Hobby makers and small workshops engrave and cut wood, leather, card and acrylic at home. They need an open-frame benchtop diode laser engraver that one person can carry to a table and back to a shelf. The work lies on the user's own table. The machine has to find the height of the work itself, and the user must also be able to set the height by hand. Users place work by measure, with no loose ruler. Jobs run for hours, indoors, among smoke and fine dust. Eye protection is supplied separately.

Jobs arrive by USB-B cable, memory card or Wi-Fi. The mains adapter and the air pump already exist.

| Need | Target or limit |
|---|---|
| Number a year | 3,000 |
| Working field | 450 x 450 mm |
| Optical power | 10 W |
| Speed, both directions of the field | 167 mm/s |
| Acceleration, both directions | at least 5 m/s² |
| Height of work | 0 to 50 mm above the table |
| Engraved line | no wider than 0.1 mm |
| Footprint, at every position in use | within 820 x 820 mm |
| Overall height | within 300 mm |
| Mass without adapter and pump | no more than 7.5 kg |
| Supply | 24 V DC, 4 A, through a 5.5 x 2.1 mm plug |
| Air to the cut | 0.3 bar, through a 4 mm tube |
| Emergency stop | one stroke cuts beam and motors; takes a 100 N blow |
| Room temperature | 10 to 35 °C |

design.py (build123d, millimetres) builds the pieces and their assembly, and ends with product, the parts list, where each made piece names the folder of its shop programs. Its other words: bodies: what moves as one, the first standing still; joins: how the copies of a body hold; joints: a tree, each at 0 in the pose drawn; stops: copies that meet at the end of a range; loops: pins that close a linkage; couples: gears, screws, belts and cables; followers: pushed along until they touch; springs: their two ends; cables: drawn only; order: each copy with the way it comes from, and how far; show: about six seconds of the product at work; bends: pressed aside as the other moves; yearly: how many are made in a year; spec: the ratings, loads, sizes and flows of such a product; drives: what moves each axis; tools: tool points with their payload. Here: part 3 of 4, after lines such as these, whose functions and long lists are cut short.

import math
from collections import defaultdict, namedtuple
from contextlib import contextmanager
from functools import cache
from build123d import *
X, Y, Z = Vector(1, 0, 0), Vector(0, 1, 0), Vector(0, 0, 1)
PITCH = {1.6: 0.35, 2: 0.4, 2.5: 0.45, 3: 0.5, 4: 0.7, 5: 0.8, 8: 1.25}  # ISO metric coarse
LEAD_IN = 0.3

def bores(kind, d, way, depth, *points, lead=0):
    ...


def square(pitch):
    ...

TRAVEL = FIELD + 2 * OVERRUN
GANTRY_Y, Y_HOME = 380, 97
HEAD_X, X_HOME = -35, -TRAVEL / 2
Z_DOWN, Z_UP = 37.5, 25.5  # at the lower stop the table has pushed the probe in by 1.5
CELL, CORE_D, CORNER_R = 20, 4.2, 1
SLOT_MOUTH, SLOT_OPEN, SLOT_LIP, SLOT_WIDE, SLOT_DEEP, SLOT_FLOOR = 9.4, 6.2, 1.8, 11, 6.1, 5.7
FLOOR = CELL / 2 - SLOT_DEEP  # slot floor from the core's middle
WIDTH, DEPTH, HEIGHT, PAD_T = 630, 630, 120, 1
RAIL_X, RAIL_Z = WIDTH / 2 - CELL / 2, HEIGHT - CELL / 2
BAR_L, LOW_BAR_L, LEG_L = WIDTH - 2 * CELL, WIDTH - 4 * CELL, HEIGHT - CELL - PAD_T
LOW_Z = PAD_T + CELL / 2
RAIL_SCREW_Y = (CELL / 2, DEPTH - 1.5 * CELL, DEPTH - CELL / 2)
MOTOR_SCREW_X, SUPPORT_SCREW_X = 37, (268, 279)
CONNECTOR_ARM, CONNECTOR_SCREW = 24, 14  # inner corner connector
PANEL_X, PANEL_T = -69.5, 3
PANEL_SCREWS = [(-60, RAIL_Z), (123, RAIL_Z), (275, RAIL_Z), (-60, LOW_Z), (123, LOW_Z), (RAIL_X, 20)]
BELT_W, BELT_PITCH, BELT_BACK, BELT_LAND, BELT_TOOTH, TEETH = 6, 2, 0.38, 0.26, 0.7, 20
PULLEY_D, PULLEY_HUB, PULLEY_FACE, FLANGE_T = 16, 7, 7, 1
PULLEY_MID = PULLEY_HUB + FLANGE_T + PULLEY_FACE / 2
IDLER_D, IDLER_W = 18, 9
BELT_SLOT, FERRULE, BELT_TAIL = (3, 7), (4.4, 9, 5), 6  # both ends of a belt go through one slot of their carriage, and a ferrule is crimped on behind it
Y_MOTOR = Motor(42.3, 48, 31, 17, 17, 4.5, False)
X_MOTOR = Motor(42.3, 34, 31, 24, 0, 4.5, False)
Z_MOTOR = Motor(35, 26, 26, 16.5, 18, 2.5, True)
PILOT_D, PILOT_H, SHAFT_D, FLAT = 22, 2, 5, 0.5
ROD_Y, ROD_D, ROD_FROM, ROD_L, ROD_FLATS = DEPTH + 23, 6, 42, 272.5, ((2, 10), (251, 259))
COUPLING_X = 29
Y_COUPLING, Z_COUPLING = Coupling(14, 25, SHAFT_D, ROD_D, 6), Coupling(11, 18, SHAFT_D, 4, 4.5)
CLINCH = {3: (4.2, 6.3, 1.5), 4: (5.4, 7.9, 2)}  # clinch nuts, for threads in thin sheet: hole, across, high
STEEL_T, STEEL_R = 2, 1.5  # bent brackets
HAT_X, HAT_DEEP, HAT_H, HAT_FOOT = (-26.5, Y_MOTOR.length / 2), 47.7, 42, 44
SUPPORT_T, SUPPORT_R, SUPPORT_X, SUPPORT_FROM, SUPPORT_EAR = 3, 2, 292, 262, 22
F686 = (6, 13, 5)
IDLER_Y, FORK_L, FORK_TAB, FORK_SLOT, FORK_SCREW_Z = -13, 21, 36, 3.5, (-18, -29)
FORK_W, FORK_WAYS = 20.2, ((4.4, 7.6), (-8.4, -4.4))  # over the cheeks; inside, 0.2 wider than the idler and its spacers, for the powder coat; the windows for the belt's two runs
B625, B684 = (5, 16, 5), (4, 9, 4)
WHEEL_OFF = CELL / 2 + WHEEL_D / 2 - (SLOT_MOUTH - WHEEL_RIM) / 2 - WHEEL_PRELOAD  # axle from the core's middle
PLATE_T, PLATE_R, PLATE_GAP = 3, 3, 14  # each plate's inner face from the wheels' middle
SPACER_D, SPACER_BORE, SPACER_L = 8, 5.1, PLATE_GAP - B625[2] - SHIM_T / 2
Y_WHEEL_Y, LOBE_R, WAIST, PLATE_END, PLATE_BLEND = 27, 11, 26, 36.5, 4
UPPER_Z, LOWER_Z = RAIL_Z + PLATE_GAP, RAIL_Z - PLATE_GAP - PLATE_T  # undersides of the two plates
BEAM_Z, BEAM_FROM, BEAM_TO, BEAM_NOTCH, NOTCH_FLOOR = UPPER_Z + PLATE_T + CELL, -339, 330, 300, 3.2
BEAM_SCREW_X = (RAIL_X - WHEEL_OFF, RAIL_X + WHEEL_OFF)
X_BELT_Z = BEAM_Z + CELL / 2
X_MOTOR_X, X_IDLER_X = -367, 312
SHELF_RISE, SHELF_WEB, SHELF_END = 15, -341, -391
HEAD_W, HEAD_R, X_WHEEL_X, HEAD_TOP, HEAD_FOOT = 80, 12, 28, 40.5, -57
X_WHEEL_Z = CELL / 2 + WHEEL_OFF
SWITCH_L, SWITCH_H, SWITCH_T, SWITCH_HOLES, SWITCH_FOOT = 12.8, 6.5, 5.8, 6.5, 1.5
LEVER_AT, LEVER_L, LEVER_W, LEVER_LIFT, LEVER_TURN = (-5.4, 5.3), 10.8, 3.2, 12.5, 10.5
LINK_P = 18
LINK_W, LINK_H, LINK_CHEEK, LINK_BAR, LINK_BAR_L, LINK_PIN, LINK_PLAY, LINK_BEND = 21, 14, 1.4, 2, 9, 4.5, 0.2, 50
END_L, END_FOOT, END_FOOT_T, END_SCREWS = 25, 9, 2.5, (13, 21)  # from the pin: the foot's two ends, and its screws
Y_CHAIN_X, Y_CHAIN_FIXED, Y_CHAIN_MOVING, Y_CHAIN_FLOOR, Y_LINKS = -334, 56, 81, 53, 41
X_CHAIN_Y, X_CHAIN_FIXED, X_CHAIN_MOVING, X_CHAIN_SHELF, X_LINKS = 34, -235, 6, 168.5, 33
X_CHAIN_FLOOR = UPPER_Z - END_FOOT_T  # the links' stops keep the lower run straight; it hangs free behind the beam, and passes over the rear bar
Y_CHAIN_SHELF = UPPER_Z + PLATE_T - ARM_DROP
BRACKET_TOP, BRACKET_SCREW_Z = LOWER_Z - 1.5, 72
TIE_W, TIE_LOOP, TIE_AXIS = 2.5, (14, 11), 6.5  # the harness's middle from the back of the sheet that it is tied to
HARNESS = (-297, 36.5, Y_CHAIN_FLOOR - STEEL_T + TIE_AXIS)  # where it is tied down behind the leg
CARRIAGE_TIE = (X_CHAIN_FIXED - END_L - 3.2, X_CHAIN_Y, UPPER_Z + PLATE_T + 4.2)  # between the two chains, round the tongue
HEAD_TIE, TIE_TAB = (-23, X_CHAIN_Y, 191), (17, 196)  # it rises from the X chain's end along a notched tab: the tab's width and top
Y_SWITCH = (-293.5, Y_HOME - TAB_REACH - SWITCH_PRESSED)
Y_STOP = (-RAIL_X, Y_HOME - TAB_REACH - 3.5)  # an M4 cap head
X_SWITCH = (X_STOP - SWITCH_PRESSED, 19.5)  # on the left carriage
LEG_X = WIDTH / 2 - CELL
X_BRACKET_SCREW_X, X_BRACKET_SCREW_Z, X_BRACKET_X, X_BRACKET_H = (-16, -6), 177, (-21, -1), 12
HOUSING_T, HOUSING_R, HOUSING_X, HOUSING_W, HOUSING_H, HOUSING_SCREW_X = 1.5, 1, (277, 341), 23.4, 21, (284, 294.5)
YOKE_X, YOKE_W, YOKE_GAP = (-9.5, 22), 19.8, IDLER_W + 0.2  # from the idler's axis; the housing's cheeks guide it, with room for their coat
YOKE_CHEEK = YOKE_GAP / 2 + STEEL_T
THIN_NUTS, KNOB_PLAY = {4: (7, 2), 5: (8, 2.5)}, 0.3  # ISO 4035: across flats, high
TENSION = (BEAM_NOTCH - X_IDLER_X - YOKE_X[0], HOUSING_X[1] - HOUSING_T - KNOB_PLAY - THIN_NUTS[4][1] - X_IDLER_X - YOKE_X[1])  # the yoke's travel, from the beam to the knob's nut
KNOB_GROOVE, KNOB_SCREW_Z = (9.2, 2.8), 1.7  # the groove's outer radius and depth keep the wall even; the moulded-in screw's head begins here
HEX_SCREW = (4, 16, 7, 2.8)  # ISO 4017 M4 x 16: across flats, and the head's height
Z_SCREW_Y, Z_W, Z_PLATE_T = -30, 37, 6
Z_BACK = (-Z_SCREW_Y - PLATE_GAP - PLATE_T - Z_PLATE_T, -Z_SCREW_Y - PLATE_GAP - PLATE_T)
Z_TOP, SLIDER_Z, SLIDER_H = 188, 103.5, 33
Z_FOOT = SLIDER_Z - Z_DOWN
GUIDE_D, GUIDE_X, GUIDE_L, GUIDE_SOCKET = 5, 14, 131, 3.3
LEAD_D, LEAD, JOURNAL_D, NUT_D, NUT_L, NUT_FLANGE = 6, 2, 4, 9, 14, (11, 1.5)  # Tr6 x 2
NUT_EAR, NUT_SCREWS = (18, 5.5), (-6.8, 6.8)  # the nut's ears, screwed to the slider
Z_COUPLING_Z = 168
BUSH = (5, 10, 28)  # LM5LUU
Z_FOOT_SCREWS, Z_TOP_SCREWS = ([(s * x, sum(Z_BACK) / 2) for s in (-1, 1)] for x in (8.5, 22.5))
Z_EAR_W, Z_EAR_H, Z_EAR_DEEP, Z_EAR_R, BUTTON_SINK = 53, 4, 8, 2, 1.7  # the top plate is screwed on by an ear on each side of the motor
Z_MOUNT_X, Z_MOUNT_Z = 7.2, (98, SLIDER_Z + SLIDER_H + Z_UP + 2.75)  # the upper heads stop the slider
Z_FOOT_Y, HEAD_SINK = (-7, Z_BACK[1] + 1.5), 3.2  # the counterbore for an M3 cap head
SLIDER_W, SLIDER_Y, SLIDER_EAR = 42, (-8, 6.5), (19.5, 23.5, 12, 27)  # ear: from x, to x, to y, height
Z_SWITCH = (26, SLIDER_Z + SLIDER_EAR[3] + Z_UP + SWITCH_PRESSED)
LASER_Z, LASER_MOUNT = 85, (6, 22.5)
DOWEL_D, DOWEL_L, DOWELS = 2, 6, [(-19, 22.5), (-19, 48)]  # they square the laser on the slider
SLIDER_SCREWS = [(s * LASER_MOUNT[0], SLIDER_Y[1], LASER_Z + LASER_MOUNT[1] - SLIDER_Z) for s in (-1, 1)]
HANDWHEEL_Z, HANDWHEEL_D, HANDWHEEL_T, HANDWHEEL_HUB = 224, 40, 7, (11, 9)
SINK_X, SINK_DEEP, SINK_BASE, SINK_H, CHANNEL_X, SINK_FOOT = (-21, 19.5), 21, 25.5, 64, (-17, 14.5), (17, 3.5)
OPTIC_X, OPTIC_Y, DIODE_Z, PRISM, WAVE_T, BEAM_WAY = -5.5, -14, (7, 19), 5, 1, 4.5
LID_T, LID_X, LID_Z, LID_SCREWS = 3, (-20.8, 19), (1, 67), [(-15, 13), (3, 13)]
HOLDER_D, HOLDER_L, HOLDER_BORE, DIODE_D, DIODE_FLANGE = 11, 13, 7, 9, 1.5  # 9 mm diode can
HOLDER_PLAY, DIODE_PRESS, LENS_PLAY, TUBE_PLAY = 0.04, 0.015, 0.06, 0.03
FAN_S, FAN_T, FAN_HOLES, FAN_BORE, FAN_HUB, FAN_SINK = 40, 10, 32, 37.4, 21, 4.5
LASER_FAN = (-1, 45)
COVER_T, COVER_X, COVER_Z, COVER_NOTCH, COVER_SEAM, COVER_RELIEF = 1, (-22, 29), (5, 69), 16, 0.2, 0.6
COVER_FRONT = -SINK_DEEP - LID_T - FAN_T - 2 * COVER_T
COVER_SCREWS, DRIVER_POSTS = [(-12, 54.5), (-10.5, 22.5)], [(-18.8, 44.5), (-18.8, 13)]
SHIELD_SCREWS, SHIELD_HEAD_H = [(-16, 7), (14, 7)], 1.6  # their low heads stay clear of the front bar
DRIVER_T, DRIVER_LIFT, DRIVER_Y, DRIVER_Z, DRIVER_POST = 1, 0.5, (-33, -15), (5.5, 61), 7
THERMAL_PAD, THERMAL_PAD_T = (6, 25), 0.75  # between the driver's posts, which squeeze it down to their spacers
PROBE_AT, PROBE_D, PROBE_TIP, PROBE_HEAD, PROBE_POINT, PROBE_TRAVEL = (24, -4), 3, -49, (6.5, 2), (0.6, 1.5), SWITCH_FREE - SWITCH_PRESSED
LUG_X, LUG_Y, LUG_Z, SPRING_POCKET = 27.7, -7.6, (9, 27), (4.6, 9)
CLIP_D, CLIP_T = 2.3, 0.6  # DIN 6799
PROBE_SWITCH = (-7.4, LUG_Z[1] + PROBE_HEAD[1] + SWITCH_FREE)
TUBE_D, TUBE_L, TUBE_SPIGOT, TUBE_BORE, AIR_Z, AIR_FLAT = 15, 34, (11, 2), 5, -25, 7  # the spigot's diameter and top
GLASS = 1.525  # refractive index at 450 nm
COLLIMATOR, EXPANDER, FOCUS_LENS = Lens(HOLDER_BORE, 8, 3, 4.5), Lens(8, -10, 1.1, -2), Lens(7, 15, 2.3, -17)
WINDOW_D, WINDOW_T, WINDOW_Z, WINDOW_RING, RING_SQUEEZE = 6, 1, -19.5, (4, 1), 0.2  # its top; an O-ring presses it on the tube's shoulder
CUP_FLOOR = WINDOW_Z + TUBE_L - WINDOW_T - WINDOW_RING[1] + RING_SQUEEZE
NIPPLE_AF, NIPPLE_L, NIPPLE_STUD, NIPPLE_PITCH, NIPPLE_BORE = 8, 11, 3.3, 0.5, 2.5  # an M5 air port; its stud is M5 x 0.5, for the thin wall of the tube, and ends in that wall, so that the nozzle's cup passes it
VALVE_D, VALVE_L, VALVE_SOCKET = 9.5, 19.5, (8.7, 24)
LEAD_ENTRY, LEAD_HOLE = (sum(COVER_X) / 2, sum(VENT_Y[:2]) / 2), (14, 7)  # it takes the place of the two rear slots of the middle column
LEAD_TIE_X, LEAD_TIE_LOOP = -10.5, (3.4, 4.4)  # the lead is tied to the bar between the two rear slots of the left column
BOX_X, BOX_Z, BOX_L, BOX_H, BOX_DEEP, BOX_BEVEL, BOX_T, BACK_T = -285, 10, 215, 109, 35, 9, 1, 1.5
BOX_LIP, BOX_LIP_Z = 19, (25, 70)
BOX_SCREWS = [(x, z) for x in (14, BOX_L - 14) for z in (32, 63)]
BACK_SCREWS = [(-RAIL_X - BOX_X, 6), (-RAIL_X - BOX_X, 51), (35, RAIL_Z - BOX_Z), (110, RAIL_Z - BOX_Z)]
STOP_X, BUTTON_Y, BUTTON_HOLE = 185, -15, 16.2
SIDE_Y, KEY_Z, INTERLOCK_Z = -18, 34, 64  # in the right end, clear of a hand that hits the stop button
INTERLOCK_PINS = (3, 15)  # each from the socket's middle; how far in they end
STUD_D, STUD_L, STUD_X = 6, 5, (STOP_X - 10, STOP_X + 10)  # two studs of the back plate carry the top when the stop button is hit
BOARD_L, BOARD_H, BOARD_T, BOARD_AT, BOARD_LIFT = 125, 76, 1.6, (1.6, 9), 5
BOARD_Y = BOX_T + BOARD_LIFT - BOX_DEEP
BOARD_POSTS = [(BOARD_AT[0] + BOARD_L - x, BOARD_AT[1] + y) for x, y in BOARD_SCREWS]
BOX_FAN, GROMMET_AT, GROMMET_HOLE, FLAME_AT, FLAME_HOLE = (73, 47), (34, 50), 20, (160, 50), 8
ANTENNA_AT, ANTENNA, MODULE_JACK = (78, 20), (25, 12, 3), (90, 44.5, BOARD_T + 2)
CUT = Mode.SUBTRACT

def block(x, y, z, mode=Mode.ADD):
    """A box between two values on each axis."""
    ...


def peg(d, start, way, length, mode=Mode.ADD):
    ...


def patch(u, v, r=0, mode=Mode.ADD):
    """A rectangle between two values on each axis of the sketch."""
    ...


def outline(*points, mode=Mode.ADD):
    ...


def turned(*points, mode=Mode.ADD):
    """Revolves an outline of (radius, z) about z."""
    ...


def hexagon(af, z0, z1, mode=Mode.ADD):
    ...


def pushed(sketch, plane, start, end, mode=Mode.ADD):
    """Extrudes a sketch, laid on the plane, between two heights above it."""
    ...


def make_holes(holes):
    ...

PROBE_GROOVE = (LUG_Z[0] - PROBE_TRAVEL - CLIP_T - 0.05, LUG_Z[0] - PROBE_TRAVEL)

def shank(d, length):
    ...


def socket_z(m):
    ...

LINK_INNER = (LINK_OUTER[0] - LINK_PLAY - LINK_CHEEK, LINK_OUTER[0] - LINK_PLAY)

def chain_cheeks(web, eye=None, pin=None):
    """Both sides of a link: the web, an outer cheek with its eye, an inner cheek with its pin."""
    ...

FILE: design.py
def chain_end(**joint):
    """Its joint is the origin; the foot lies toward -x, on z = -LINK_H / 2."""
    r = LINK_H / 2
    with BuildSketch() as web:
        outline((0, 0), (-r, r / 2), (-END_FOOT - 1, r / 2), (-END_L + 10, END_FOOT_T + 2 - r), (-END_L, END_FOOT_T + 2 - r), (-END_L, -r), (-END_FOOT, -r), (-r, -r / 2))
    with BuildPart() as part:
        chain_cheeks(web.sketch, **joint)
        block((-END_L, -END_FOOT), (-LINK_INNER[0], LINK_INNER[0]), (-r, END_FOOT_T - r))
        make_holes(bores("drill", 3.2, -Z, END_FOOT_T, *[(-u, 0, -r) for u in END_SCREWS]))
    return part.part


def make_chain_fixed_end():
    return chain_end(eye=0)


def make_chain_moving_end():
    return chain_end(pin=0)


def make_switch_case():
    top, middle = SWITCH_H - SWITCH_FOOT, SWITCH_T / 2
    with BuildPart() as part:
        block((-SWITCH_L / 2, SWITCH_L / 2), (-SWITCH_FOOT, top), (0, SWITCH_T))
        chamfer(part.edges().filter_by(Axis.Z), 0.4)
        make_holes(bores("drill", 2, Z, SWITCH_T, *[(s * SWITCH_HOLES / 2, 0, SWITCH_T) for s in (-1, 1)]))
        peg(1.3, (*LEVER_AT, middle - LEVER_W / 2 - 0.1), Z, LEVER_W + 0.2, CUT)
        for x in (-5.1, 0, 5.1):  # terminals
            block((x - 0.25, x + 0.25), (-SWITCH_FOOT - 3.5, -SWITCH_FOOT), (middle - 0.6, middle + 0.6))
    return part.part


def make_switch_lever():
    with BuildPart() as part:
        with Locations(Location((*LEVER_AT, SWITCH_T / 2), (0, 0, LEVER_LIFT))):
            Cylinder(0.6, LEVER_W)
            with Locations((LEVER_L / 2, 0, 0)):
                Box(LEVER_L, 0.3, LEVER_W)
    return part.part


def make_fan_frame():
    """The air leaves through the struts, at z = 0."""
    with BuildPart() as part:
        with BuildSketch():
            RectangleRounded(FAN_S, FAN_S, 3.4)
            Circle(FAN_BORE / 2, mode=CUT)
        extrude(amount=FAN_T)
        peg(FAN_HUB, (0, 0, 0), Z, 2)
        with Locations((0, 0, 1)):
            with PolarLocations((FAN_BORE + FAN_HUB) / 4, 3, -90):
                Box((FAN_BORE - FAN_HUB) / 2 + 1.5, 3, 2)
        peg(3, (0, 0, 0), Z, 7)
        make_holes([h for u, v in square(FAN_HOLES) for h in bores("drill", 3.4, Z, FAN_T, (u, v, FAN_T)) + bores("flat", 6, Z, FAN_SINK, (u, v, FAN_T))])
    return part.part


def make_fan_rotor():
    with BuildPart() as part:
        peg(FAN_HUB, (0, 0, 2.2), Z, 7)
        for k in range(7):
            with Locations(Rot(0, 0, 360 * k / 7) * Location((13.4, 0, 5.7), (38, 0, 0))):
                Box(8.4, 9, 0.8)
        peg(3.1, (0, 0, 0), Z, 7.1, CUT)
    return part.part


def make_guide_rod():
    with BuildPart() as part:
        peg(GUIDE_D, (0, 0, 0), Z, GUIDE_L)
        chamfer(part.edges().filter_by(GeomType.CIRCLE), 0.4)
    return part.part


def make_linear_bush():
    with BuildPart() as part:
        peg(BUSH[1], (0, 0, 0), Z, BUSH[2])
        chamfer(part.edges().filter_by(GeomType.CIRCLE), 0.2)
        Hole(BUSH[0] / 2 + 0.02)
    return part.part


LEAD_L = Z_COUPLING_Z - Z_FOOT


def make_lead_screw():
    """Tr6 x 2 from z = 0 up, with a plain journal at each end."""
    # the rolled thread is drawn at its major diameter
    top = LEAD_L + Z_COUPLING.length / 2 - 0.5
    with BuildPart() as part:
        peg(LEAD_D, (0, 0, 0), Z, LEAD_L)
        peg(JOURNAL_D, (0, 0, -B684[2]), Z, top + B684[2])
        chamfer([part.edges().sort_by(Axis.Z)[k] for k in (0, -1)], LEAD_IN)
        block((JOURNAL_D / 2 - FLAT, LEAD_D), (-LEAD_D, LEAD_D), (LEAD_L + 1, top), CUT)
    return part.part


def make_lead_nut():
    with BuildPart() as part:
        peg(NUT_D, (0, 0, 0), -Z, NUT_L)
        with BuildSketch():
            Circle(NUT_FLANGE[0] / 2)
            SlotOverall(*NUT_EAR)
            with Locations(*[(x, 0) for x in NUT_SCREWS]):
                Circle(1.1, mode=CUT)
        extrude(amount=NUT_FLANGE[1])
        Hole(LEAD_D / 2 + 0.05)
    return part.part


def make_laser_diode():
    """9 mm can; the light leaves toward -z."""
    with BuildPart() as part:
        peg(DIODE_D, (0, 0, 0), -Z, DIODE_FLANGE)
        peg(6.4, (0, 0, 0), -Z, 5.5)
        peg(3, (0, 0, -5.5), Z, 0.5, CUT)
        for s in (-1, 1):
            peg(0.6, (0, s * 1.3, 0), Z, 3)
    return part.part


def make_lens(lens):
    r, curve = lens.d / 2, (GLASS - 1) * lens.f
    edge = lens.thick - curve + math.copysign(math.sqrt(curve ** 2 - r ** 2), curve)
    with BuildPart() as part:
        with BuildSketch(Plane.XZ):
            with BuildLine():
                Polyline((0, lens.thick), (0, 0), (r, 0), (r, edge))
                TangentArc((0, lens.thick), (r, edge), tangent=(1, 0))
            make_face()
        revolve(axis=Axis.Z)
    return part.part


def make_window():
    with BuildPart() as part:
        peg(WINDOW_D, (0, 0, 0), -Z, WINDOW_T)
    return part.part


def make_window_ring():
    with BuildPart() as part:
        Torus(sum(WINDOW_RING) / 2, WINDOW_RING[1] / 2)
    return part.part


def make_thermal_pad():
    with BuildPart() as part:
        with BuildSketch():
            Rectangle(*THERMAL_PAD)
        extrude(amount=THERMAL_PAD_T)
    return part.part


def make_optic(height):
    with BuildPart() as part:
        Box(PRISM, PRISM, height)
    return part.part


def make_mirror_prism():
    with BuildPart() as part:
        with BuildSketch(Plane.XZ):
            outline((-PRISM / 2, -PRISM / 2), (PRISM / 2, PRISM / 2), (-PRISM / 2, PRISM / 2))
        extrude(amount=PRISM / 2, both=True)
    return part.part


def make_throttle_valve():
    """M5 stud toward -z, needle toward +z, socket for 4 mm tube toward +x."""
    r, (middle, reach) = VALVE_D / 2, VALVE_SOCKET
    with BuildPart() as part:
        turned((0, -3.5), (2.5, -3.5), (2.5, 0), (3.6, 0), (3.6, 2.5), (r, 2.5), (r, 15), (0, 15))
        hexagon(8, 15, VALVE_L)
        peg(7, (0, 0, middle), X, 10)
        peg(VALVE_D, (9, 0, middle), X, reach - 12)
        peg(6, (0, 0, middle), X, reach)
        peg(8.5, (reach - 1.5, 0, middle), X, 1.5)
        peg(4, (reach, 0, middle), -X, 13, CUT)
        peg(2, (0, 0, middle), X, reach, CUT)
        peg(2, (0, 0, -3.5), Z, VALVE_L, CUT)
        peg(3, (0, 0, VALVE_L), -Z, 7.2, CUT)
    return part.part


def make_throttle_needle():
    with BuildPart() as part:
        turned((0, -9), (1.5, -6), (1.5, 0), (3.2, 0), (3.2, 2), (1.5, 2), (1.5, 5.5), (2.8, 5.5), (2.8, 8.5), (0, 8.5))
    return part.part


def make_e_clip():
    with BuildPart() as part:
        peg(6, (0, 0, 0), Z, CLIP_T)
        Hole(CLIP_D / 2)
        block((0, 4), (-0.97, 0.97), (0, CLIP_T), CUT)
    return part.part


def make_driver_post():
    with BuildPart() as part:
        hexagon(4.5, 0, DRIVER_POST)
        shank(2.5, 6)
        peg(2.5, (0, 0, DRIVER_POST), -Z, 5, CUT)
    return part.part


def make_insert():
    with BuildPart() as part:
        peg(4, (0, 0, 0), -Z, 4)
        Hole(1.5)
    return part.part


def make_clinch_nut(d):
    hole, across, high = CLINCH[d]
    with BuildPart() as part:
        peg(across, (0, 0, 0), Z, high)
        peg(hole, (0, 0, 0), -Z, 0.9)
        Hole(d / 2)
    return part.part


def make_grommet(hole, sheet, wall):
    r, lip = hole / 2, hole / 2 + wall
    with BuildPart() as part:
        turned((r - wall, -wall), (lip - wall / 2, -wall), (lip, 0), (r, 0), (r, sheet), (lip, sheet), (lip - wall / 2, sheet + wall), (r - wall, sheet + wall))
    return part.part


def make_lead_grommet():
    lip = 0.8
    with BuildPart() as part:
        for grow, z, mode in ((2 * lip, (-lip, 0), Mode.ADD), (0, (0, COVER_T), Mode.ADD), (2 * lip, (COVER_T, COVER_T + lip), Mode.ADD), (-2, (-lip, COVER_T + lip), CUT)):
            with BuildSketch(Plane.XY.offset(z[0])):
                SlotOverall(LEAD_HOLE[0] + grow, LEAD_HOLE[1] + grow)
            extrude(amount=z[1] - z[0], mode=mode)
    return part.part


def make_cable_tie(inside):
    """Drawn up round the leads and the sheet under them; the loop's inside begins on z = 0."""
    half, high = inside[0] / 2, inside[1]
    with BuildSketch() as loop:
        patch((-half - 1, half + 1), (-1, high + 1), 1.4)
        patch((-half, half), (0, high), 0.4, CUT)
    with BuildPart() as part:
        pushed(loop.sketch, Plane.YZ, -TIE_W / 2, TIE_W / 2)
        block((-2.2, 2.2), (-2, 2), (high, high + 3.5))
    return part.part


def make_weld_stud():
    with BuildPart() as part:
        peg(STUD_D, (0, 0, 0), Z, STUD_L)
        chamfer(part.edges().sort_by(Axis.Z)[-1], 0.5)
    return part.part


def make_antenna():
    with BuildPart() as part:
        with BuildSketch():
            RectangleRounded(*ANTENNA[:2], 1.5)
        extrude(amount=ANTENNA[2])
    return part.part


def make_flame_sensor():
    r = FLAME_HOLE / 2
    with BuildPart() as part:
        turned((0, -9), (r - 1, -9), (r + 0.4, -BACK_T - 0.6), (r + 0.4, -BACK_T - 0.05), (r - 0.05, -BACK_T - 0.05), (r - 0.05, 0), (r + 1, 0), (r + 0.5, 1.5), (2.5, 1.5), (2.5, 2.5), (1.5, 4), (0, 4.5))
    return part.part


def make_button_body(collar):
    """16 mm panel switch; its collar seats on z = 0."""
    with BuildPart() as part:
        turned((0, -26), (7.5, -26), (7.5, -12), (8, -12), (8, 0), (collar[0] / 2, 0), (collar[0] / 2, collar[1]), (5.05, collar[1]), (5.05, -8), (0, -8))
        for s in (-1, 1):
            block((s * 4 - 0.25, s * 4 + 0.25), (-1.4, 1.4), (-32, -26))
    return part.part


def make_button_nut():
    with BuildPart() as part:
        hexagon(19, 0, 3)
        Hole(8)
    return part.part


STOP_COLLAR, KEY_COLLAR, STOP_STROKE = (18, 1.5), (19, 5), 3


def make_stop_head():
    low = STOP_COLLAR[1] + STOP_STROKE
    with BuildPart() as part:
        turned((0, -8 + STOP_STROKE), (5, -8 + STOP_STROKE), (5, low), (11.8, low), (11.8, low + 5), (10.5, low + 6.6), (6, low + 7.5), (0, low + 7.7))
        with Locations((0, 0, low + 3)):
            with PolarLocations(12.1, 24):
                Cylinder(0.7, 8, mode=CUT)
    return part.part


def make_key():
    """The lock's core with the key in it, drawn in the off position."""
    top = KEY_COLLAR[1]
    with BuildPart() as part:
        peg(10, (0, 0, -7.8), Z, top + 7.8)
        with BuildSketch() as blade:
            patch((-3, 3), (top - 1, top + 7))
            patch((-9, 9), (top + 6, top + 20), 4)
            with Locations((0, top + 15)):
                Circle(2.5, mode=CUT)
        pushed(blade.sketch, Plane.XZ, -1, 1)
    return part.part


def make_interlock_socket():
    """Its flange seats on z = 0; the pins run through to the solder side."""
    apart, deep = INTERLOCK_PINS
    with BuildPart() as part:
        turned((0, -10), (8, -10), (8, 0), (9.5, 0), (9.5, 2), (7.5, 2), (7.5, 9), (6, 9), (6, 1), (0, 1))
        for s in (-1, 1):
            peg(2, (0, s * apart, -deep), Z, deep + 7)
    return part.part


# ================================================================ putting it together
PLACES, BODIES, STEPS = defaultdict(list), defaultdict(list, frame=[]), [[]]
JOINS, JOINTS, COUPLES, FOLLOWERS, LOOPS = [], [], [], [], []
GANTRY = Vector(0, GANTRY_Y, 0)
HEAD = Vector(HEAD_X, GANTRY_Y, BEAM_Z)
Z_AXIS = Vector(HEAD_X, GANTRY_Y + Z_SCREW_Y, 0)
LASER = Z_AXIS + (0, SLIDER_Y[0], LASER_Z)
BOX = Vector(BOX_X, 0, BOX_Z)
BELT_GUIDES = {}  # by their plates: copy and place


def xyz(v):
    return [round(c, 3) + 0.0 for c in Vector(v)]


def at(origin, z=Z, x=None):
    return Location(Plane(origin, x_dir=(Y if abs(z.X) > 0.5 else X) if x is None else x, z_dir=z))


def copy(piece, body, place):
    PLACES[piece].append(place)
    BODIES[body].append(f"{piece}-{len(PLACES[piece])}")
    return BODIES[body][-1]


def step(names, *moves, **how):
    """moves lead from the place outward; a unit vector stands for 40 mm that way."""
    moves = [m * 40 if abs(m.length - 1) < 1e-6 else m for m in map(Vector, moves)]
    if len(moves) == 1:
        how.update({"from": xyz(moves[0].normalized()), "travel": round(moves[0].length, 1)})
    elif moves:
        how["path"] = [xyz(m) for m in moves]
    STEPS[-1].append({"put": names, **how})


def put(piece, body, places, *moves, join=None, **how):
    names = [copy(piece, body, place) for place in (places if isinstance(places, list) else [places])]
    step(names, *moves, **how)
    JOINS.extend([name, *join] for name in names if join)
    return names[0]


def unit(fixed, moving, place, *moves, join=None):
    """The two halves of a bought unit, each as (piece, body) or (piece, body, place), go in together."""
    names = [copy(half[0], half[1], half[2] if half[2:] else place) for half in (fixed, moving)]
    step(names, *moves)
    JOINS.extend([[names[0], *join]] if join else [])
    return names


@contextmanager
def group(name, *moves):
    """What is put inside is built aside, and then comes in as one."""
    STEPS.append([])
    yield
    steps = STEPS.pop()
    STEPS[-1].append({"group": name, "steps": steps})
    step([f"@{name}"], *moves)


def joint(name, kind, on, where, axis, span=None, **more):
    JOINTS.append({"name": name, "type": kind, "on": on, "moves": name, "at": xyz(where), "axis": xyz(axis), **({"range": list(span)} if span else {}), **more})


def screws(piece, body, way, *points):
    """Screws that bear at the points and come from the side "way"."""
    return put(piece, body, [at(p, way) for p in points], way * (float(piece.split("x")[-1]) + 8))


def slot_nuts(body, out, along, *points, d=4):
    """A hammer nut drops into the slot at each point of a profile's face and takes a quarter turn."""
    for p in map(Vector, points):
        put(f"Hammer nut M{d}", body, at(p - out * SLOT_LIP, out, along), out * 8, turn={"at": xyz(p), "axis": xyz(out), "angle": 90})


def clinch_nuts(body, sheet, d, way, *points):
    put(f"Clinch nut M{d}", body, [at(p, way) for p in points], way * 6, join=(sheet, "press"))


def wheel(carrier, centre, way, track):
    name = f"wheel {len(PLACES['V wheel']) + 1}"
    tyre = unit(("Wheel core", carrier), ("V wheel", name), at(centre, way), -way)[1]
    joint(name, "hinge", carrier, centre, way)
    # the eccentrics (0.5 each way) take up all play and press both rows of wheels into their slots; they are drawn as set
    COUPLES.append({"follows": name, "drive": carrier, "between": [tyre, track], "friction": True})


def axles(body, way, along, track, plain, eccentric):
    """Screws go through the first plate from the side "way" and take a spacer, a wheel and a spacer each."""
    screws("Button screw M5x40", body, way, *[c + way * (PLATE_GAP + PLATE_T) for c in plain + eccentric])
    for side in (way, -way):
        start = side * (PLATE_GAP - SPACER_L)
        put("Wheel spacer", body, [at(c + start, side) for c in plain], -way)
        put("Eccentric spacer", body, [at(c + start, side, along) for c in eccentric], -way)
        for c in plain + eccentric if side == way else []:
            wheel(body, c, way, track)


def axle_nuts(body, way, plain, eccentric):
    for piece, centres in (("Lock nut", plain), ("Flange nut", eccentric)):
        put(piece, body, [at(c - way * (PLATE_GAP + PLATE_T), -way) for c in centres], -way * 12)


def switch(name, body, origin, lever_side, z, screwed_from, pressed_by):
    place = at(origin, z, lever_side.cross(z))
    lever = unit(("Switch case", body), ("Switch lever", name), place, screwed_from * 15)[1]
    screws("Cap screw M1.6x8", body, screwed_from, *[(place * Pos(s * SWITCH_HOLES / 2, 0, SWITCH_T * (screwed_from == z))).position for s in (-1, 1)])
    joint(name, "hinge", body, (place * Pos(*LEVER_AT, SWITCH_T / 2)).position, -z, (0, LEVER_TURN))
    FOLLOWERS.append({"joint": name, "between": [lever, pressed_by], "toward": -1})


def stepper(axis, body, motor, face, z, lead_side, flat, *moves):
    """A motor with its flange at "face"; returns the place of its plug."""
    place = at(face, z, z.cross(lead_side))
    unit((f"{axis} motor", body), (f"{axis} motor shaft", f"{axis} rotor", at(face, z, flat)), place, *moves)
    return place * Pos(0, -motor.side / 2, socket_z(motor))


def plug(axis, body, place):
    put("Motor plug", body, place, (place * Pos(0, -10)).position - place.position, join=(f"{axis} motor-1", "press"))


def pulley(piece, body, hub, z, flat, bore):
    name = put(piece, body, at(hub, z, flat), z * 30)
    for way, tip in ((flat, bore / 2 - FLAT), (z.cross(flat), bore / 2)):
        screws("Set screw M3x4", body, way, hub + z * PULLEY_HUB / 2 + way * (tip + 4))
    return name


def coupling_screws(c, body, start, z, flat, length):
    screws(f"Set screw M3x{length}", body, flat, *[start + z * along + flat * (bore / 2 - FLAT + length) for bore, along in ((c.bore_a, c.screw_at), (c.bore_b, c.length - c.screw_at))])


def fan(name, body, centre, way, screw):
    unit(("Fan frame", body), ("Fan rotor", name), at(centre, way), way * 15)
    screws(screw, body, way, *[centre + (u, 0, v) + way * (FAN_T - FAN_SINK) for u, v in square(FAN_HOLES)])
    joint(name, "hinge", body, centre, way)


def fit_optics():
    sink = put("Heat sink", "Z", at(LASER))
    beam, entry = LASER + (OPTIC_X, OPTIC_Y, 0), LASER + (SINK_X[1], OPTIC_Y, 0)
    put("Dowel", "Z", [at(LASER + (x, -DOWEL_L / 2, z), Y) for x, z in DOWELS], Y * 10, join=(sink, "glue"))  # retaining compound
    put("Fin comb", "Z", at(LASER), Z, join=(sink, "glue"))  # thermal epoxy, here and round the diode holders
    for z in DIODE_Z:
        with group(f"diode at {z}", X * 20):
            holder = put("Diode holder", "Z", at(entry + (-HOLDER_L, 0, z), X), join=(sink, "glue"))
            put("Laser diode", "Z", at(entry + Z * z, X), X * 10, join=(holder, "press"))  # lightly, onto a shoulder, with thermal epoxy that also holds the smallest can
            put("Collimator", "Z", at(entry + (COLLIMATOR.z - HOLDER_L, 0, z), -X), -X * 10, join=(holder, "glue"))  # set in focus before the glue cures
    for piece, z in (("Combiner cube", DIODE_Z[0]), ("Wave plate", DIODE_Z[0] + (PRISM + WAVE_T) / 2)):
        put(piece, "Z", at(beam + Z * z), -Y * 20, join=(sink, "glue"))
    with group("lens tube", -Z * 15):
        tube = put("Lens tube", "Z", at(beam))
        put("Focus lens", "Z", at(beam + Z * FOCUS_LENS.z), Z, join=(tube, "glue"))
        put("Expander lens", "Z", at(beam + Z * EXPANDER.z), Z, join=(tube, "glue"))
        with group("nozzle", -Z * 20):
            put("Nozzle", "Z", at(beam - Z * TUBE_L))
            put("Window ring", "Z", at(beam + Z * (CUP_FLOOR - TUBE_L + (WINDOW_RING[1] - RING_SQUEEZE) / 2)), Z * 10)
            put("Window", "Z", at(beam + Z * WINDOW_Z), Z * 10)
        put("Air nipple", "Z", at(beam + (-AIR_FLAT, 0, AIR_Z), -X), -X * 10)
        valve = beam + (-AIR_FLAT - NIPPLE_L, 0, AIR_Z)
        unit(("Throttle valve", "Z"), ("Throttle needle", "air needle", at(valve - X * VALVE_L, -X)), at(valve, -X, Z), -X * 10)
        joint("air needle", "screw", "Z", valve - X * VALVE_L, -X, (0, 1440), pitch=0.5)
    screws("Set screw M3x8", "Z", Y, beam + (0, (TUBE_SPIGOT[0] - TUBE_PLAY) / 2 + 8, (TUBE_SPIGOT[1] - SINK_FOOT[1]) / 2))


def fit_laser():
    fit_optics()
    sink, pin, wall, front = "Heat sink-1", LASER + (*PROBE_AT, 0), LASER + X * SINK_X[1], LASER - Y * SINK_DEEP
    put("Probe pin", "probe", at(pin), Z * 110)
    put("Probe spring", "Z", at(pin + Z * PROBE_GROOVE[1]), -Z * 70)
    put("E-clip", "probe", at(pin + Z * (PROBE_GROOVE[1] - CLIP_T), Z, -X), X * 10, join=("Probe pin-1", "snap"))
    joint("probe", "slide", "Z", pin + Z * LUG_Z[1], Z, (0, PROBE_TRAVEL))
    switch("probe switch", "Z", wall + (SWITCH_T, *PROBE_SWITCH), -Z, -X, X, "Probe pin-1")
    posts = [wall + (0, y, z) for y, z in DRIVER_POSTS]
    put("Thermal pad", "Z", at(wall + (0, THERMAL_PAD[0] / 2 - SINK_DEEP, sum(z for _, z in DRIVER_POSTS) / 2), X), X * 10, join=(sink, "glue"))
    put("Board spacer", "Z", [at(p, X) for p in posts], X * 10)
    put("Laser driver board", "Z", at(wall + (DRIVER_LIFT, DRIVER_Y[0], DRIVER_Z[0]), X), X * 10)
    put("Driver post", "Z", [at(p + X * (DRIVER_LIFT + DRIVER_T), X) for p in posts], X * 15)
    # with both diodes lit low, a jig tilts the prism in its bed of glue until the two spots are one; UV light then sets it
    put("Mirror prism", "Z", at(LASER + (OPTIC_X, OPTIC_Y, DIODE_Z[1])), -Y * 20, join=(sink, "glue"))
    put("Optics lid", "Z", at(front, -Y), -Y * 15)
    screws("Button screw M2.5x8", "Z", -Y, *[front + (x, -LID_T, z) for x, z in LID_SCREWS])
    fan("laser fan", "Z", front + (LASER_FAN[0], -LID_T, LASER_FAN[1]), -Y, "Cap screw M3x8")
    with group("laser cover", -Y * 50):
        cover = put("Laser cover", "Z", at(LASER))
        with group("beam shield", -Z * 25):
            shield = put("Beam shield", "Z", at(LASER + Y * (COVER_FRONT + COVER_T)))
            put("Insert", "Z", [at(LASER + (x, COVER_FRONT + COVER_T, z), -Y) for x, z in SHIELD_SCREWS], -Y * 10, join=(shield, "press"))  # knurled, and melted in
        screws("Shield screw M3x5", "Z", -Y, *[LASER + (x, COVER_FRONT, z) for x, z in SHIELD_SCREWS])
    put("Lead grommet", "Z", at(LASER + (*LEAD_ENTRY, COVER_Z[1] - COVER_T)), Z * 10, join=(cover, "snap"))
    screws("Button screw M2.5x5", "Z", -X, *[LASER + (COVER_X[0], y, z) for y, z in COVER_SCREWS])
    screws("Button screw M2.5x5", "Z", X, *[LASER + (COVER_X[1], y, z) for y, z in DRIVER_POSTS])


def fit_z_slide():
    foot = Z_AXIS + Z * (Z_FOOT - Z_PLATE_T)
    put("Z back plate", "X", at(Z_AXIS + Z * Z_FOOT), -Y)
    for piece, sunk, z in (("Cap screw M3x6", HEAD_SINK, Z_MOUNT_Z[0]), ("Cap screw M3x10", 0, Z_MOUNT_Z[1])):
        screws(piece, "X", -Y, *[Z_AXIS + (s * Z_MOUNT_X, Z_BACK[0] + sunk, z) for s in (-1, 1)])
    with group("Z slide", -Y * 60):
        plate = put("Z foot plate", "X", at(foot))
        unit(("Screw bearing outer ring", "X"), ("Screw bearing inner ring", "Z rotor"), at(Z_AXIS + Z * (Z_FOOT - B684[2])), Z * 10, join=(plate, "press"))
        put("Guide rod", "X", [at(foot + X * s * GUIDE_X) for s in (-1, 1)], Z * 15)
        screws("Set screw M3x4", "X", -Y, *[foot + (s * GUIDE_X, -GUIDE_D / 2 - 4, Z_PLATE_T / 2) for s in (-1, 1)])
        with group("laser module", Z * 170):
            fit_laser()
            with group("slider", Y * 20):
                slider = put("Z slider", "Z", at(Z_AXIS + Z * SLIDER_Z))
                put("Linear bush", "Z", [at(Z_AXIS + (s * GUIDE_X, 0, SLIDER_Z + SLIDER_H - BUSH[2])) for s in (-1, 1)], Z, join=(slider, "glue"))  # retaining compound
            screws("Cap screw M3x16", "Z", Y, *[Z_AXIS + p + (0, -HEAD_SINK, SLIDER_Z) for p in SLIDER_SCREWS])
        unit(("Lead nut", "Z"), ("Lead screw", "Z rotor", at(Z_AXIS + Z * Z_FOOT, Z, -Y)), at(Z_AXIS + Z * (SLIDER_Z + SLIDER_H)), Z * 130)
        screws("Cap screw M2x6", "Z", Z, *[Z_AXIS + (x, 0, SLIDER_Z + SLIDER_H + NUT_FLANGE[1]) for x in NUT_SCREWS])
    JOINS.append(["Screw bearing inner ring-1", "Lead screw-1", "press"])
    screws("Cap screw M3x10", "X", -Z, *[foot + (u, v, HEAD_SINK) for u, v in Z_FOOT_SCREWS])
    top, face = Z_AXIS + Z * (Z_COUPLING_Z + Z_COUPLING.length), Z_AXIS + Z * (Z_TOP + Z_PLATE_T)
    put("Screw coupling", "Z rotor", at(top, -Z, -Y), Z)
    put("Z top plate", "X", at(Z_AXIS + Z * Z_TOP), Z * 15)
    screws("Button screw M3x8", "X", Z, *[face + (u, v, -BUTTON_SINK) for u, v in Z_TOP_SCREWS])
    plug("Z", "X", stepper("Z", "X", Z_MOTOR, face, -Z, Y, -Y, Z * 30))
    screws("Cap screw M3x30", "X", Z, *[face + (u, v, Z_MOTOR.length - 1.5) for u, v in square(Z_MOTOR.holes)])
    coupling_screws(Z_COUPLING, "Z rotor", top, -Z, -Y, 3)
    put("Handwheel", "Z rotor", at(Z_AXIS + Z * HANDWHEEL_Z, Z, -Y), Z * 20)
    screws("Set screw M3x3", "Z rotor", -Y, Z_AXIS + (0, FLAT - SHAFT_D / 2 - 3, HANDWHEEL_Z + HANDWHEEL_HUB[1] / 2))
    joint("Z rotor", "hinge", "X", face, Z)
    COUPLES.append({"follows": "Z rotor", "drive": "Z", "ratio": -360 / LEAD, "between": ["Lead screw-1", "Lead nut-1"], "unit": True})


def fit_head():
    plain, eccentric = ([HEAD + (s * X_WHEEL_X, 0, z) for s in (-1, 1)] for z in (-X_WHEEL_Z, X_WHEEL_Z))
    back = HEAD + Y * (PLATE_GAP + PLATE_T)
    put("Head front plate", "X", at(HEAD - Y * PLATE_GAP, -Y))
    switch("Z switch", "X", HEAD + (Z_SWITCH[0], -PLATE_GAP - PLATE_T, Z_SWITCH[1] - BEAM_Z), -Z, -Y, -Y, "Z slider-1")
    axles("X", -Y, X, "Beam-1", plain, eccentric)
    belt_plate("Head back plate", "X", at(back, -Y), at(HEAD + (0, PLATE_GAP, CELL / 2), -Y), Y * 20)
    axle_nuts("X", -Y, plain, eccentric)
    with group("X chain bracket", Y * 15):
        bracket = put("X chain bracket", "X", at(back + Z * (X_CHAIN_SHELF - BEAM_Z)))
        clinch_nuts("X", bracket, 3, -Z, *[HEAD + (X_CHAIN_MOVING - u, X_CHAIN_Y, X_CHAIN_SHELF - STEEL_T - BEAM_Z) for u in END_SCREWS])
    screws("Button screw M3x5", "X", Y, *[back + (x, STEEL_T, X_BRACKET_SCREW_Z - BEAM_Z) for x in X_BRACKET_SCREW_X])
    fit_z_slide()


def fit_carriage(side):
    hand, middle = "Left" if side < 0 else "Right", GANTRY + X * side * RAIL_X
    plain, eccentric = ([middle + (u * side * WHEEL_OFF, s * Y_WHEEL_Y, RAIL_Z) for s in (-1, 1)] for u in (1, -1))
    seats = [GANTRY + (side * x, 0, UPPER_Z) for x in BEAM_SCREW_X]
    if side < 0:
        with group("motor plate", -Z * 30):
            put("Left upper plate", "Y", at(middle + Z * UPPER_Z))
            switch("X switch", "Y", middle + (*X_SWITCH, UPPER_Z + PLATE_T), X, Z, Z, "Head back plate-1")
        screws("Cap screw M5x45", "Y", Z, *[p + Z * (BEAM_Z + CELL - SLOT_DEEP - UPPER_Z) for p in seats])
        put("Lock nut", "Y", [at(p, -Z) for p in seats], -Z * 12)
    else:
        slot_nuts("Y", -Z, X, *[p + Z * PLATE_T for p in seats], d=5)
        put("Right upper plate", "Y", at(middle + Z * UPPER_Z), -Z * 15)
        screws("Button screw M5x8", "Y", -Z, *seats)
    axles("Y", Z, Y, f"{hand} rail-1", plain, eccentric)
    belt_plate(f"{hand} lower plate", "Y", at(middle + Z * LOWER_Z), at(middle + Z * (LOWER_Z + PLATE_T), Z, Y), -Z * 25)
    axle_nuts("Y", Z, plain, eccentric)


def belt_plate(piece, body, place, guide, *moves):
    """A carriage plate comes with the belt's guide pressed into it."""
    with group(piece.lower(), *moves):
        plate = put(piece, body, place)
        BELT_GUIDES[plate] = put("Belt guide", body, guide, (guide * Pos(0, 0, 10)).position - guide.position, join=(plate, "press")), guide


def belt(axis, body, place, plate, ratio, driver, idler):
    """The belt is threaded round its pulleys, over the guide and out through the plate, where the ferrule is crimped on both ends."""
    (guide, anchor), rotor = BELT_GUIDES[plate], f"{axis} rotor"
    loop, ends = copy(f"{axis} belt", body, place), copy(f"{axis} belt ends", axis, anchor)
    step([loop, ends], in_place="threaded")
    put("Belt ferrule", axis, anchor * Pos(0, 0, -PLATE_T - FERRULE[2]), (anchor * Pos(0, 0, -10)).position - anchor.position, join=(ends, "crimp"))
    COUPLES.append({"follows": rotor, "drive": axis, "ratio": ratio * 360 / (TEETH * BELT_PITCH), "between": [guide, driver], "belt": loop})
    COUPLES.append({"follows": idler[0], "drive": rotor, "between": [idler[1], driver], "belt": loop})

def fit_x_drive():
    face, axle, end = GANTRY + (X_MOTOR_X, 0, UPPER_Z + SHELF_RISE), GANTRY + (X_IDLER_X, 0, X_BELT_Z), GANTRY + (HOUSING_X[1], 0, X_BELT_Z)
    plug("X", "Y", stepper("X", "Y", X_MOTOR, face, Z, Y, -X, -Z))
    screws("Button screw M3x6", "Y", Z, *[face + (u, v, PLATE_T) for u, v in square(X_MOTOR.holes)])
    driver = pulley("X pulley", "X rotor", face + Z * (X_BELT_Z - PULLEY_MID - face.Z), Z, -X, SHAFT_D)
    joint("X rotor", "hinge", "Y", face, Z)
    with group("tensioner", Z * 30):
        yoke = put("Tensioner yoke", "X tensioner", at(axle))
        nut = put("Weld nut", "X tensioner", at(axle + X * (YOKE_X[1] - STEEL_T), -X), -X * 35, join=(yoke, "weld"))
        idler = unit(("Idler core", "X tensioner"), ("Idler", "X idler"), at(axle) * Rot(0, 0, 180 / TEETH), -X * 25)[1]
        screws("Button screw M5x16", "X tensioner", Z, axle + Z * YOKE_CHEEK)
        put("Thin nut M5", "X tensioner", at(axle - Z * YOKE_CHEEK, -Z), -Z * 10)
    joint("X tensioner", "slide", "Y", axle, X, TENSION)
    joint("X idler", "hinge", "X tensioner", axle, Z)
    belt("X", "Y", at(face + Z * (X_BELT_Z - face.Z), -Z), "Head back plate-1", -1, driver, ("X idler", idler))
    seats = [GANTRY + (x, 0, BEAM_Z + CELL) for x in HOUSING_SCREW_X]
    slot_nuts("Y", Z, X, *seats)
    with group("tensioner housing", X * 75):
        put("Tensioner housing", "Y", at(end))
        with group("tensioner knob", X * 25):
            stud = put("Knob screw", "tensioner knob", at(end + X * KNOB_SCREW_Z, X))
            put("Tensioner knob", "tensioner knob", at(end, X), X * 10, join=(stud, "overmould"))
        put("Thin nut M4", "tensioner knob", at(end - X * (HOUSING_T + KNOB_PLAY), -X), -X * 15, join=(stud, "glue"))  # threadlocker; it keeps the knob in the end wall
    screws("Button screw M4x6", "Y", Z, *[p + Z * HOUSING_T for p in seats])
    joint("tensioner knob", "hinge", "Y", end, X)  # the belt's pull keeps it on the end wall, and the thread locks itself
    COUPLES.append({"follows": "tensioner knob", "drive": "X tensioner", "ratio": -360 / PITCH[HEX_SCREW[0]], "between": [stud, nut]})


def fit_frame():
    for side, piece in ((-1, "Left rail"), (1, "Right rail")):
        put(piece, "frame", at((side * RAIL_X, 0, RAIL_Z)), Y * (GANTRY_Y + 80))
    ends = (CELL / 2, DEPTH - CELL / 2)
    for piece, y, leg_y in (("Front bar", ends[0], ends[0]), ("Rear bar", DEPTH - CELL, ends[1])):
        with group(piece.lower(), Z * 60):
            put(piece, "frame", at((0, y, RAIL_Z)))
            for s in (-1, 1):
                put("Corner connector", "frame", at((s * LOW_BAR_L / 2, leg_y, HEIGHT - CELL), Z, -s * X), s * X * 60)
    for s in (-1, 1):
        screws("Cap screw M5x25", "frame", s * X, *[(s * (RAIL_X + FLOOR), y, RAIL_Z) for y in RAIL_SCREW_Y])
    for y in ends:
        with group(f"legs at {y:g}", -Z * 40):
            put("Lower bar", "frame", at((0, y, LOW_Z)))
            for s in (-1, 1):
                leg = put("Leg", "frame", at((s * LEG_X, y, PAD_T), Z, s * X), s * X)
                screws("Cap screw M5x45", "frame", s * X, (s * (WIDTH / 2 - SLOT_DEEP), y, LOW_Z))
                put("Foot pad", "frame", at((s * LEG_X, y, 0)), -Z * 10, join=(leg, "glue"))
        for s in (-1, 1):
            corner, sunk = Vector(s * LOW_BAR_L / 2, y, HEIGHT - CELL), SLOT_DEEP - 5
            screws("Set screw M4x5", "frame", -Z, corner + (-s * CONNECTOR_SCREW, 0, sunk))
            screws("Set screw M4x5", "frame", -s * X, corner + (s * sunk, 0, -CONNECTOR_SCREW))


def fit_y_drive():
    axis, bar_face = Vector(0, ROD_Y, RAIL_Z), DEPTH - 2 * CELL + SLOT_DEEP
    face = axis + X * HAT_X[1]
    with group("Y motor", Y * 20):
        bracket = put("Motor bracket", "frame", at((0, DEPTH, RAIL_Z)))
        clinch_nuts("frame", bracket, 4, Y, *[(s * MOTOR_SCREW_X, DEPTH + STEEL_T, RAIL_Z) for s in (-1, 1)])
        inlet = stepper("Y", "frame", Y_MOTOR, face, X, -Z, Z, -X * (PILOT_H + 0.3), -Z * 60)
        screws("Button screw M3x6", "frame", X, *[face + (STEEL_T, u, v) for u, v in square(Y_MOTOR.holes)])
        plug("Y", "frame", inlet)
    screws("Cap screw M4x40", "frame", -Y, *[(s * MOTOR_SCREW_X, bar_face, RAIL_Z) for s in (-1, 1)])
    joint("Y rotor", "hinge", "frame", axis, X)
    for s, hand in ((-1, "Left"), (1, "Right")):
        out, ear, fork = s * X, Vector(s * (RAIL_X - CELL), DEPTH, RAIL_Z - SUPPORT_EAR), Vector(s * RAIL_X, 0, RAIL_Z)
        slot_nuts("frame", Y, Z, ear)
        with group(f"{hand.lower()} support", Y * 20):
            support = put(f"{hand} rod support", "frame", at((s * SUPPORT_X, DEPTH, RAIL_Z)))
            clinch_nuts("frame", support, 3, Y, *[(s * x, DEPTH + SUPPORT_T, RAIL_Z) for x in SUPPORT_SCREW_X])
            unit(("Rod bearing outer ring", "frame"), ("Rod bearing inner ring", "Y rotor"), at(axis + out * (SUPPORT_X + 1 - F686[2]), out), out * 10, join=(support, "press"))
        screws("Cap screw M3x40", "frame", -Y, *[(s * x, bar_face, RAIL_Z) for x in SUPPORT_SCREW_X])
        screws("Button screw M4x8", "frame", Y, ear + Y * SUPPORT_T)
        put("Rod coupling", "Y rotor", at(axis + out * COUPLING_X, out, Z), out * 20)
        put("Drive rod", "Y rotor", at(axis + out * ROD_FROM, out, Z), out * (ROD_L + 10))
        coupling_screws(Y_COUPLING, "Y rotor", axis + out * COUPLING_X, out, Z, 4)
        driver = pulley("Y pulley", "Y rotor", axis + out * (RAIL_X - PULLEY_MID), out, Z, ROD_D)
        name, axle = f"{hand.lower()} idler", fork + Y * IDLER_Y
        slot_nuts("frame", -Y, Z, *[fork + Z * z for z in FORK_SCREW_Z])
        put("Idler fork", "frame", at(fork), -Y * 15)
        screws("Button screw M4x6", "frame", -Y, *[fork + (0, -STEEL_T, z) for z in FORK_SCREW_Z])
        idler = unit(("Idler core", "frame"), ("Idler", name), at(axle, X, Z), -Y * 25)[1]
        put("Idler spacer", "frame", [at(axle + u * X * IDLER_W / 2, u * X) for u in (-1, 1)], -Y * 25)
        screws("Button screw M5x25", "frame", out, axle + out * FORK_W / 2)
        put("Lock nut", "frame", at(axle - out * FORK_W / 2, -out), -out * 10)
        joint(name, "hinge", "frame", axle, X)
        belt("Y", "frame", at(axle, X), f"{hand} lower plate-1", 1, driver, (name, idler))
    seats = [Vector(s * CELL / 2 - LEG_X, CELL, BRACKET_SCREW_Z) for s in (-1, 1)]
    slot_nuts("frame", Y, Z, *seats)
    with group("Y switch bracket", Y * 20):
        bracket = put("Y chain bracket", "frame", at((-LEG_X, CELL, Y_CHAIN_FLOOR)))
        clinch_nuts("frame", bracket, 3, -Z, *[(Y_CHAIN_X, Y_CHAIN_FIXED - u, Y_CHAIN_FLOOR - STEEL_T) for u in END_SCREWS])
        clinch_nuts("frame", bracket, 4, -Z, (*Y_STOP, BRACKET_TOP - STEEL_T))
        switch("Y switch", "frame", (*Y_SWITCH, BRACKET_TOP), Y, Z, Z, "Left lower plate-1")
        screws("Cap screw M4x5", "frame", Z, (*Y_STOP, BRACKET_TOP))
    screws("Button screw M4x6", "frame", Y, *[p + Y * STEEL_T for p in seats])


def front_nuts(points):
    for x, z in points:
        slot_nuts("frame", -Y, Z if abs(x) > LOW_BAR_L / 2 else X, (x, 0, z))


BOARD = at(BOX + (BOARD_AT[0] + BOARD_L, BOARD_Y, BOARD_AT[1]), Y, -X)


def fit_front():
    seats = [(BOX_X + x, BOX_Z + z) for x, z in BACK_SCREWS]
    front_nuts(PANEL_SCREWS + seats)
    put("Front panel", "frame", at((0, 0, 0), -Y), -Y * 30)
    screws("Button screw M4x8", "frame", -Y, *[(x, -PANEL_T, z) for x, z in PANEL_SCREWS])
    with group("box back", -Y * 40):
        back = put("Box back plate", "frame", at(BOX))
        put("Weld stud", "frame", [at(BOX + (x, -BACK_T, BOX_H - BOX_T - 0.2 - STUD_D / 2), -Y) for x in STUD_X], -Y * 10, join=(back, "weld"))
        put("Grommet", "frame", at(BOX + (GROMMET_AT[0], 0, GROMMET_AT[1]), -Y), -Y * 10, join=(back, "snap"))
        put("Flame sensor", "frame", at(BOX + (FLAME_AT[0], 0, FLAME_AT[1]), Y), Y * 15, join=(back, "snap"))
        put("Antenna", "frame", at(BOX + (ANTENNA_AT[0], 0, ANTENNA_AT[1]), Y), Y * 10, join=(back, "glue"))
        clinch_nuts("frame", back, 3, Y, *[BOX + (BOX_FAN[0] + u, 0, BOX_FAN[1] + v) for u, v in square(FAN_HOLES)])
        fan("box fan", "frame", BOX + (BOX_FAN[0], -BACK_T, BOX_FAN[1]), -Y, "Cap screw M3x10")
    screws("Button screw M4x6", "frame", -Y, *[(x, -BACK_T, z) for x, z in seats])


def fit_control_box():
    with group("box cover", -Y * 50):
        cover = put("Box cover", "frame", at(BOX))
        for x, z in BOX_SCREWS:
            put("Clinch nut M3", "frame", at(BOX + (x, -BACK_T - BOX_T, z), -Y), -Y * 3, X * math.copysign(BOX_LIP, BOX_L / 2 - x), Y * 15, join=(cover, "press"))
        put("Weld bush", "frame", [at(BOX + (x, BOX_T - BOX_DEEP, z), Y) for x, z in BOARD_POSTS], Y, join=(cover, "weld"))
        put("Main board", "frame", BOARD, X * 4, Y * 2, X * (BOX_LIP - 2), Y * 45)
        screws("Button screw M3x5", "frame", Y, *[BOX + (x, BOARD_Y + BOARD_T, z) for x, z in BOARD_POSTS])
        for name, top, seat, out, kind, span in (("Stop button", "Stop head", BOX + (STOP_X, BUTTON_Y, BOX_H), Z, "slide", (-STOP_STROKE, 0)),
                                                 ("Key switch", "Key", BOX + (BOX_L, SIDE_Y, KEY_Z), X, "hinge", (-90, 0))):
            unit((name, "frame"), (top, name.lower()), at(seat, out), out)
            put("Button nut", "frame", at(seat - out * BOX_T, -out), -out * 33, Y * 30)
            joint(name.lower(), kind, "frame", seat, out, span)
        seat = BOX + (BOX_L, SIDE_Y, INTERLOCK_Z)
        put("Interlock socket", "frame", at(seat, X), X)
        put("Button nut", "frame", at(seat - X * BOX_T, -X), -X * 33, Y * 30)
    screws("Button screw M3x5", "frame", Y, *[BOX + (x, 0, z) for x, z in BOX_SCREWS])


# ---------------------------------------------------------------- drag chains
Chain = namedtuple("Chain", "axis base fixed along links reach rise")  # the moving pin lies reach along and rise above the fixed one
Y_CHAIN = Chain("Y", "frame", Vector(Y_CHAIN_X, Y_CHAIN_FIXED, Y_CHAIN_FLOOR + LINK_H / 2), Y, Y_LINKS, GANTRY_Y + Y_CHAIN_MOVING - Y_CHAIN_FIXED, Y_CHAIN_SHELF - Y_CHAIN_FLOOR)
X_CHAIN = Chain("X", "Y", GANTRY + (X_CHAIN_FIXED, X_CHAIN_Y, X_CHAIN_FLOOR + LINK_H / 2), X, X_LINKS, HEAD_X + X_CHAIN_MOVING - X_CHAIN_FIXED, X_CHAIN_SHELF - X_CHAIN_FLOOR)


def chain_pins(chain, moved=0):
    """The pins of a chain that runs straight out, round a half circle and straight back."""
    r, low, high = chain.rise / 2, 0, chain.links * LINK_P
    while high - low > 1e-5:
        centre = (low + high) / 2
        pins = [(k * LINK_P, 0) for k in range(int(centre // LINK_P) + 1)]
        short = centre - pins[-1][0]
        turn = math.acos((short ** 2 + 2 * r ** 2 - LINK_P ** 2) / (2 * r * math.hypot(short, r))) - math.atan2(short, r)
        while turn < math.pi:
            pins.append((centre + r * math.sin(turn), r - r * math.cos(turn)))
            turn += 2 * math.asin(LINK_P / 2 / r)
        while len(pins) <= chain.links:
            pins.append((pins[-1][0] - math.sqrt(LINK_P ** 2 - (2 * r - pins[-1][1]) ** 2), 2 * r))
        low, high = (centre, high) if pins[chain.links][0] < chain.reach + moved else (low, centre)
    return pins[:chain.links + 1]


def chain_bends(chain, moved=0):
    pins = chain_pins(chain, moved)
    headings = [0] + [math.degrees(math.atan2(b[1] - a[1] + 1e-9, b[0] - a[0])) for a, b in zip(pins, pins[1:])]
    return [b - a for a, b in zip(headings, headings[1:])]


def chain_links(chain):
    """Body, first pin and heading of each link."""
    pins = [chain.fixed + chain.along * u + Z * v for u, v in chain_pins(chain)]
    return [(f"{chain.axis} link {k + 1}", a, (b - a).normalized()) for k, (a, b) in enumerate(zip(pins, pins[1:]))]


def fit_chain(chain):
    moving, across, last = chain.fixed + chain.along * chain.reach + Z * chain.rise, chain.along.cross(Z), chain.base
    for piece, body, pin in (("Chain fixed end", chain.base, chain.fixed), ("Chain moving end", chain.axis, moving)):
        way, foot = (-Z, 0) if pin == X_CHAIN.fixed else (Z, END_FOOT_T)  # the X chain's fixed end hangs under its tongue
        put(piece, body, at(pin, Z, chain.along), way * 20)
        screws("Button screw M3x6", body, way, *[pin - chain.along * u + Z * (foot - LINK_H / 2) for u in END_SCREWS])
    for (name, pin, heading), bend in zip(chain_links(chain), chain_bends(chain)):
        put("Chain link", name, at(pin, across.cross(heading), heading), in_place="threaded")  # the links snap together and the chain is laid in whole
        joint(name, "hinge", last, pin, across, (round(min(-2 - bend, -2), 1), round(LINK_BEND - 1 - bend, 1)), limp=True)
        last = name
    LOOPS.append({"between": [last, chain.axis], "at": xyz(moving), "axis": xyz(across)})


Y_RANGE, X_RANGE = (Y_HOME - GANTRY_Y, Y_HOME + TRAVEL - GANTRY_Y), (X_HOME - HEAD_X, X_HOME + TRAVEL - HEAD_X)
joint("Y", "slide", "frame", GANTRY + Z * RAIL_Z, Y, Y_RANGE)
joint("X", "slide", "Y", HEAD, X, X_RANGE)
joint("Z", "slide", "X", Z_AXIS + Z * SLIDER_Z, Z, (-Z_DOWN, Z_UP))
put("Beam", "Y", at(GANTRY + Z * BEAM_Z))
with group("head", -X * (HEAD_X + HEAD_W - BEAM_FROM)):
    fit_head()
fit_carriage(-1)
fit_carriage(1)
fit_x_drive()
fit_frame()
fit_front()
fit_y_drive()
fit_control_box()
fit_chain(Y_CHAIN)
fit_chain(X_CHAIN)
put("Cable tie", "frame", at((*HARNESS[:2], Y_CHAIN_FLOOR - STEEL_T)), join=("Y chain bracket-1", "tie"), in_place="tied")
put("Cable tie", "Y", at(GANTRY + (*CARRIAGE_TIE[:2], UPPER_Z)), join=("Left upper plate-1", "tie"), in_place="tied")
put("Cable tie", "X", at(GANTRY + HEAD_TIE + X * (HEAD_X - TIE_AXIS), X, Z), join=("X chain bracket-1", "tie"), in_place="tied")
put("Lead tie", "Z", at(LASER + (LEAD_TIE_X, LEAD_ENTRY[1], COVER_Z[1] - COVER_T)), join=("Laser cover-1", "tie"), in_place="tied")


def show():
    radius, count, focus, steps = 120, 45, -25, []
    for k in range(1, count + 1):
        angle = 2 * math.pi * k / count
        move = {"X": round(radius * math.sin(angle), 2), "Y": round(radius * (math.cos(angle) - 1), 2), "laser fan": 100 * k}
        for chain in (X_CHAIN, Y_CHAIN):
            bends = zip(chain_bends(chain, move[chain.axis]), chain_bends(chain))
            move.update({f"{chain.axis} link {n + 1}": round(now - drawn, 3) for n, (now, drawn) in enumerate(bends) if n not in (0, 5)})
        steps.append({"move": move, "seconds": 0.1, "steady": True})
    return [{"move": {"Z": focus}, "seconds": 2.5}, {"light": True, "seconds": 0.1}, *steps, {"light": False, "seconds": 0.1}]


# ---------------------------------------------------------------- cables: (body, point, heading) along each
CABLES = []
LANE = (4.6, 2.2)  # two rows of three in a drag chain
LANES = {"X motor": (-1, -1), "X switch": (1, 1), "Z motor": (0, 1), "Z switch": (1, -1), "laser": (0, -1), "air": (-1, 1),
         "Y motor": (0, 2.6), "Y switch": (0.8, 2.3), "antenna": (0.5, -2.6)}
AIR_INLET = LASER + (OPTIC_X - AIR_FLAT - NIPPLE_L - VALVE_SOCKET[0], OPTIC_Y, AIR_Z + VALVE_SOCKET[1])
MOTOR_LEAD, SWITCH_LEAD, LASER_LEAD, AIR_TUBE, POWER_WIRE, DIODE_WIRE, CORE_WIRE, FINE_WIRE = 3, 2, 3.4, 4, 1.6, 1.2, 1, 0.8


def cable(d, *stations, finish="black rubber"):
    CABLES.append({"d": d, "finish": finish, "through": [[body, xyz(point), xyz(Vector(heading).normalized())] for body, point, heading in stations]})


def lane(lead, *stations):
    """One lead's place in a bundle; each station also has the bundle's sideways direction."""
    u, v = (k * pitch for k, pitch in zip(LANES[lead], LANE))
    return [(body, Vector(point) + across * u + across.cross(heading) * v, heading) for body, point, heading, across in stations]


def in_chain(chain, across):
    return [(body, pin + heading * LINK_P / 2, heading, across) for body, pin, heading in chain_links(chain)]
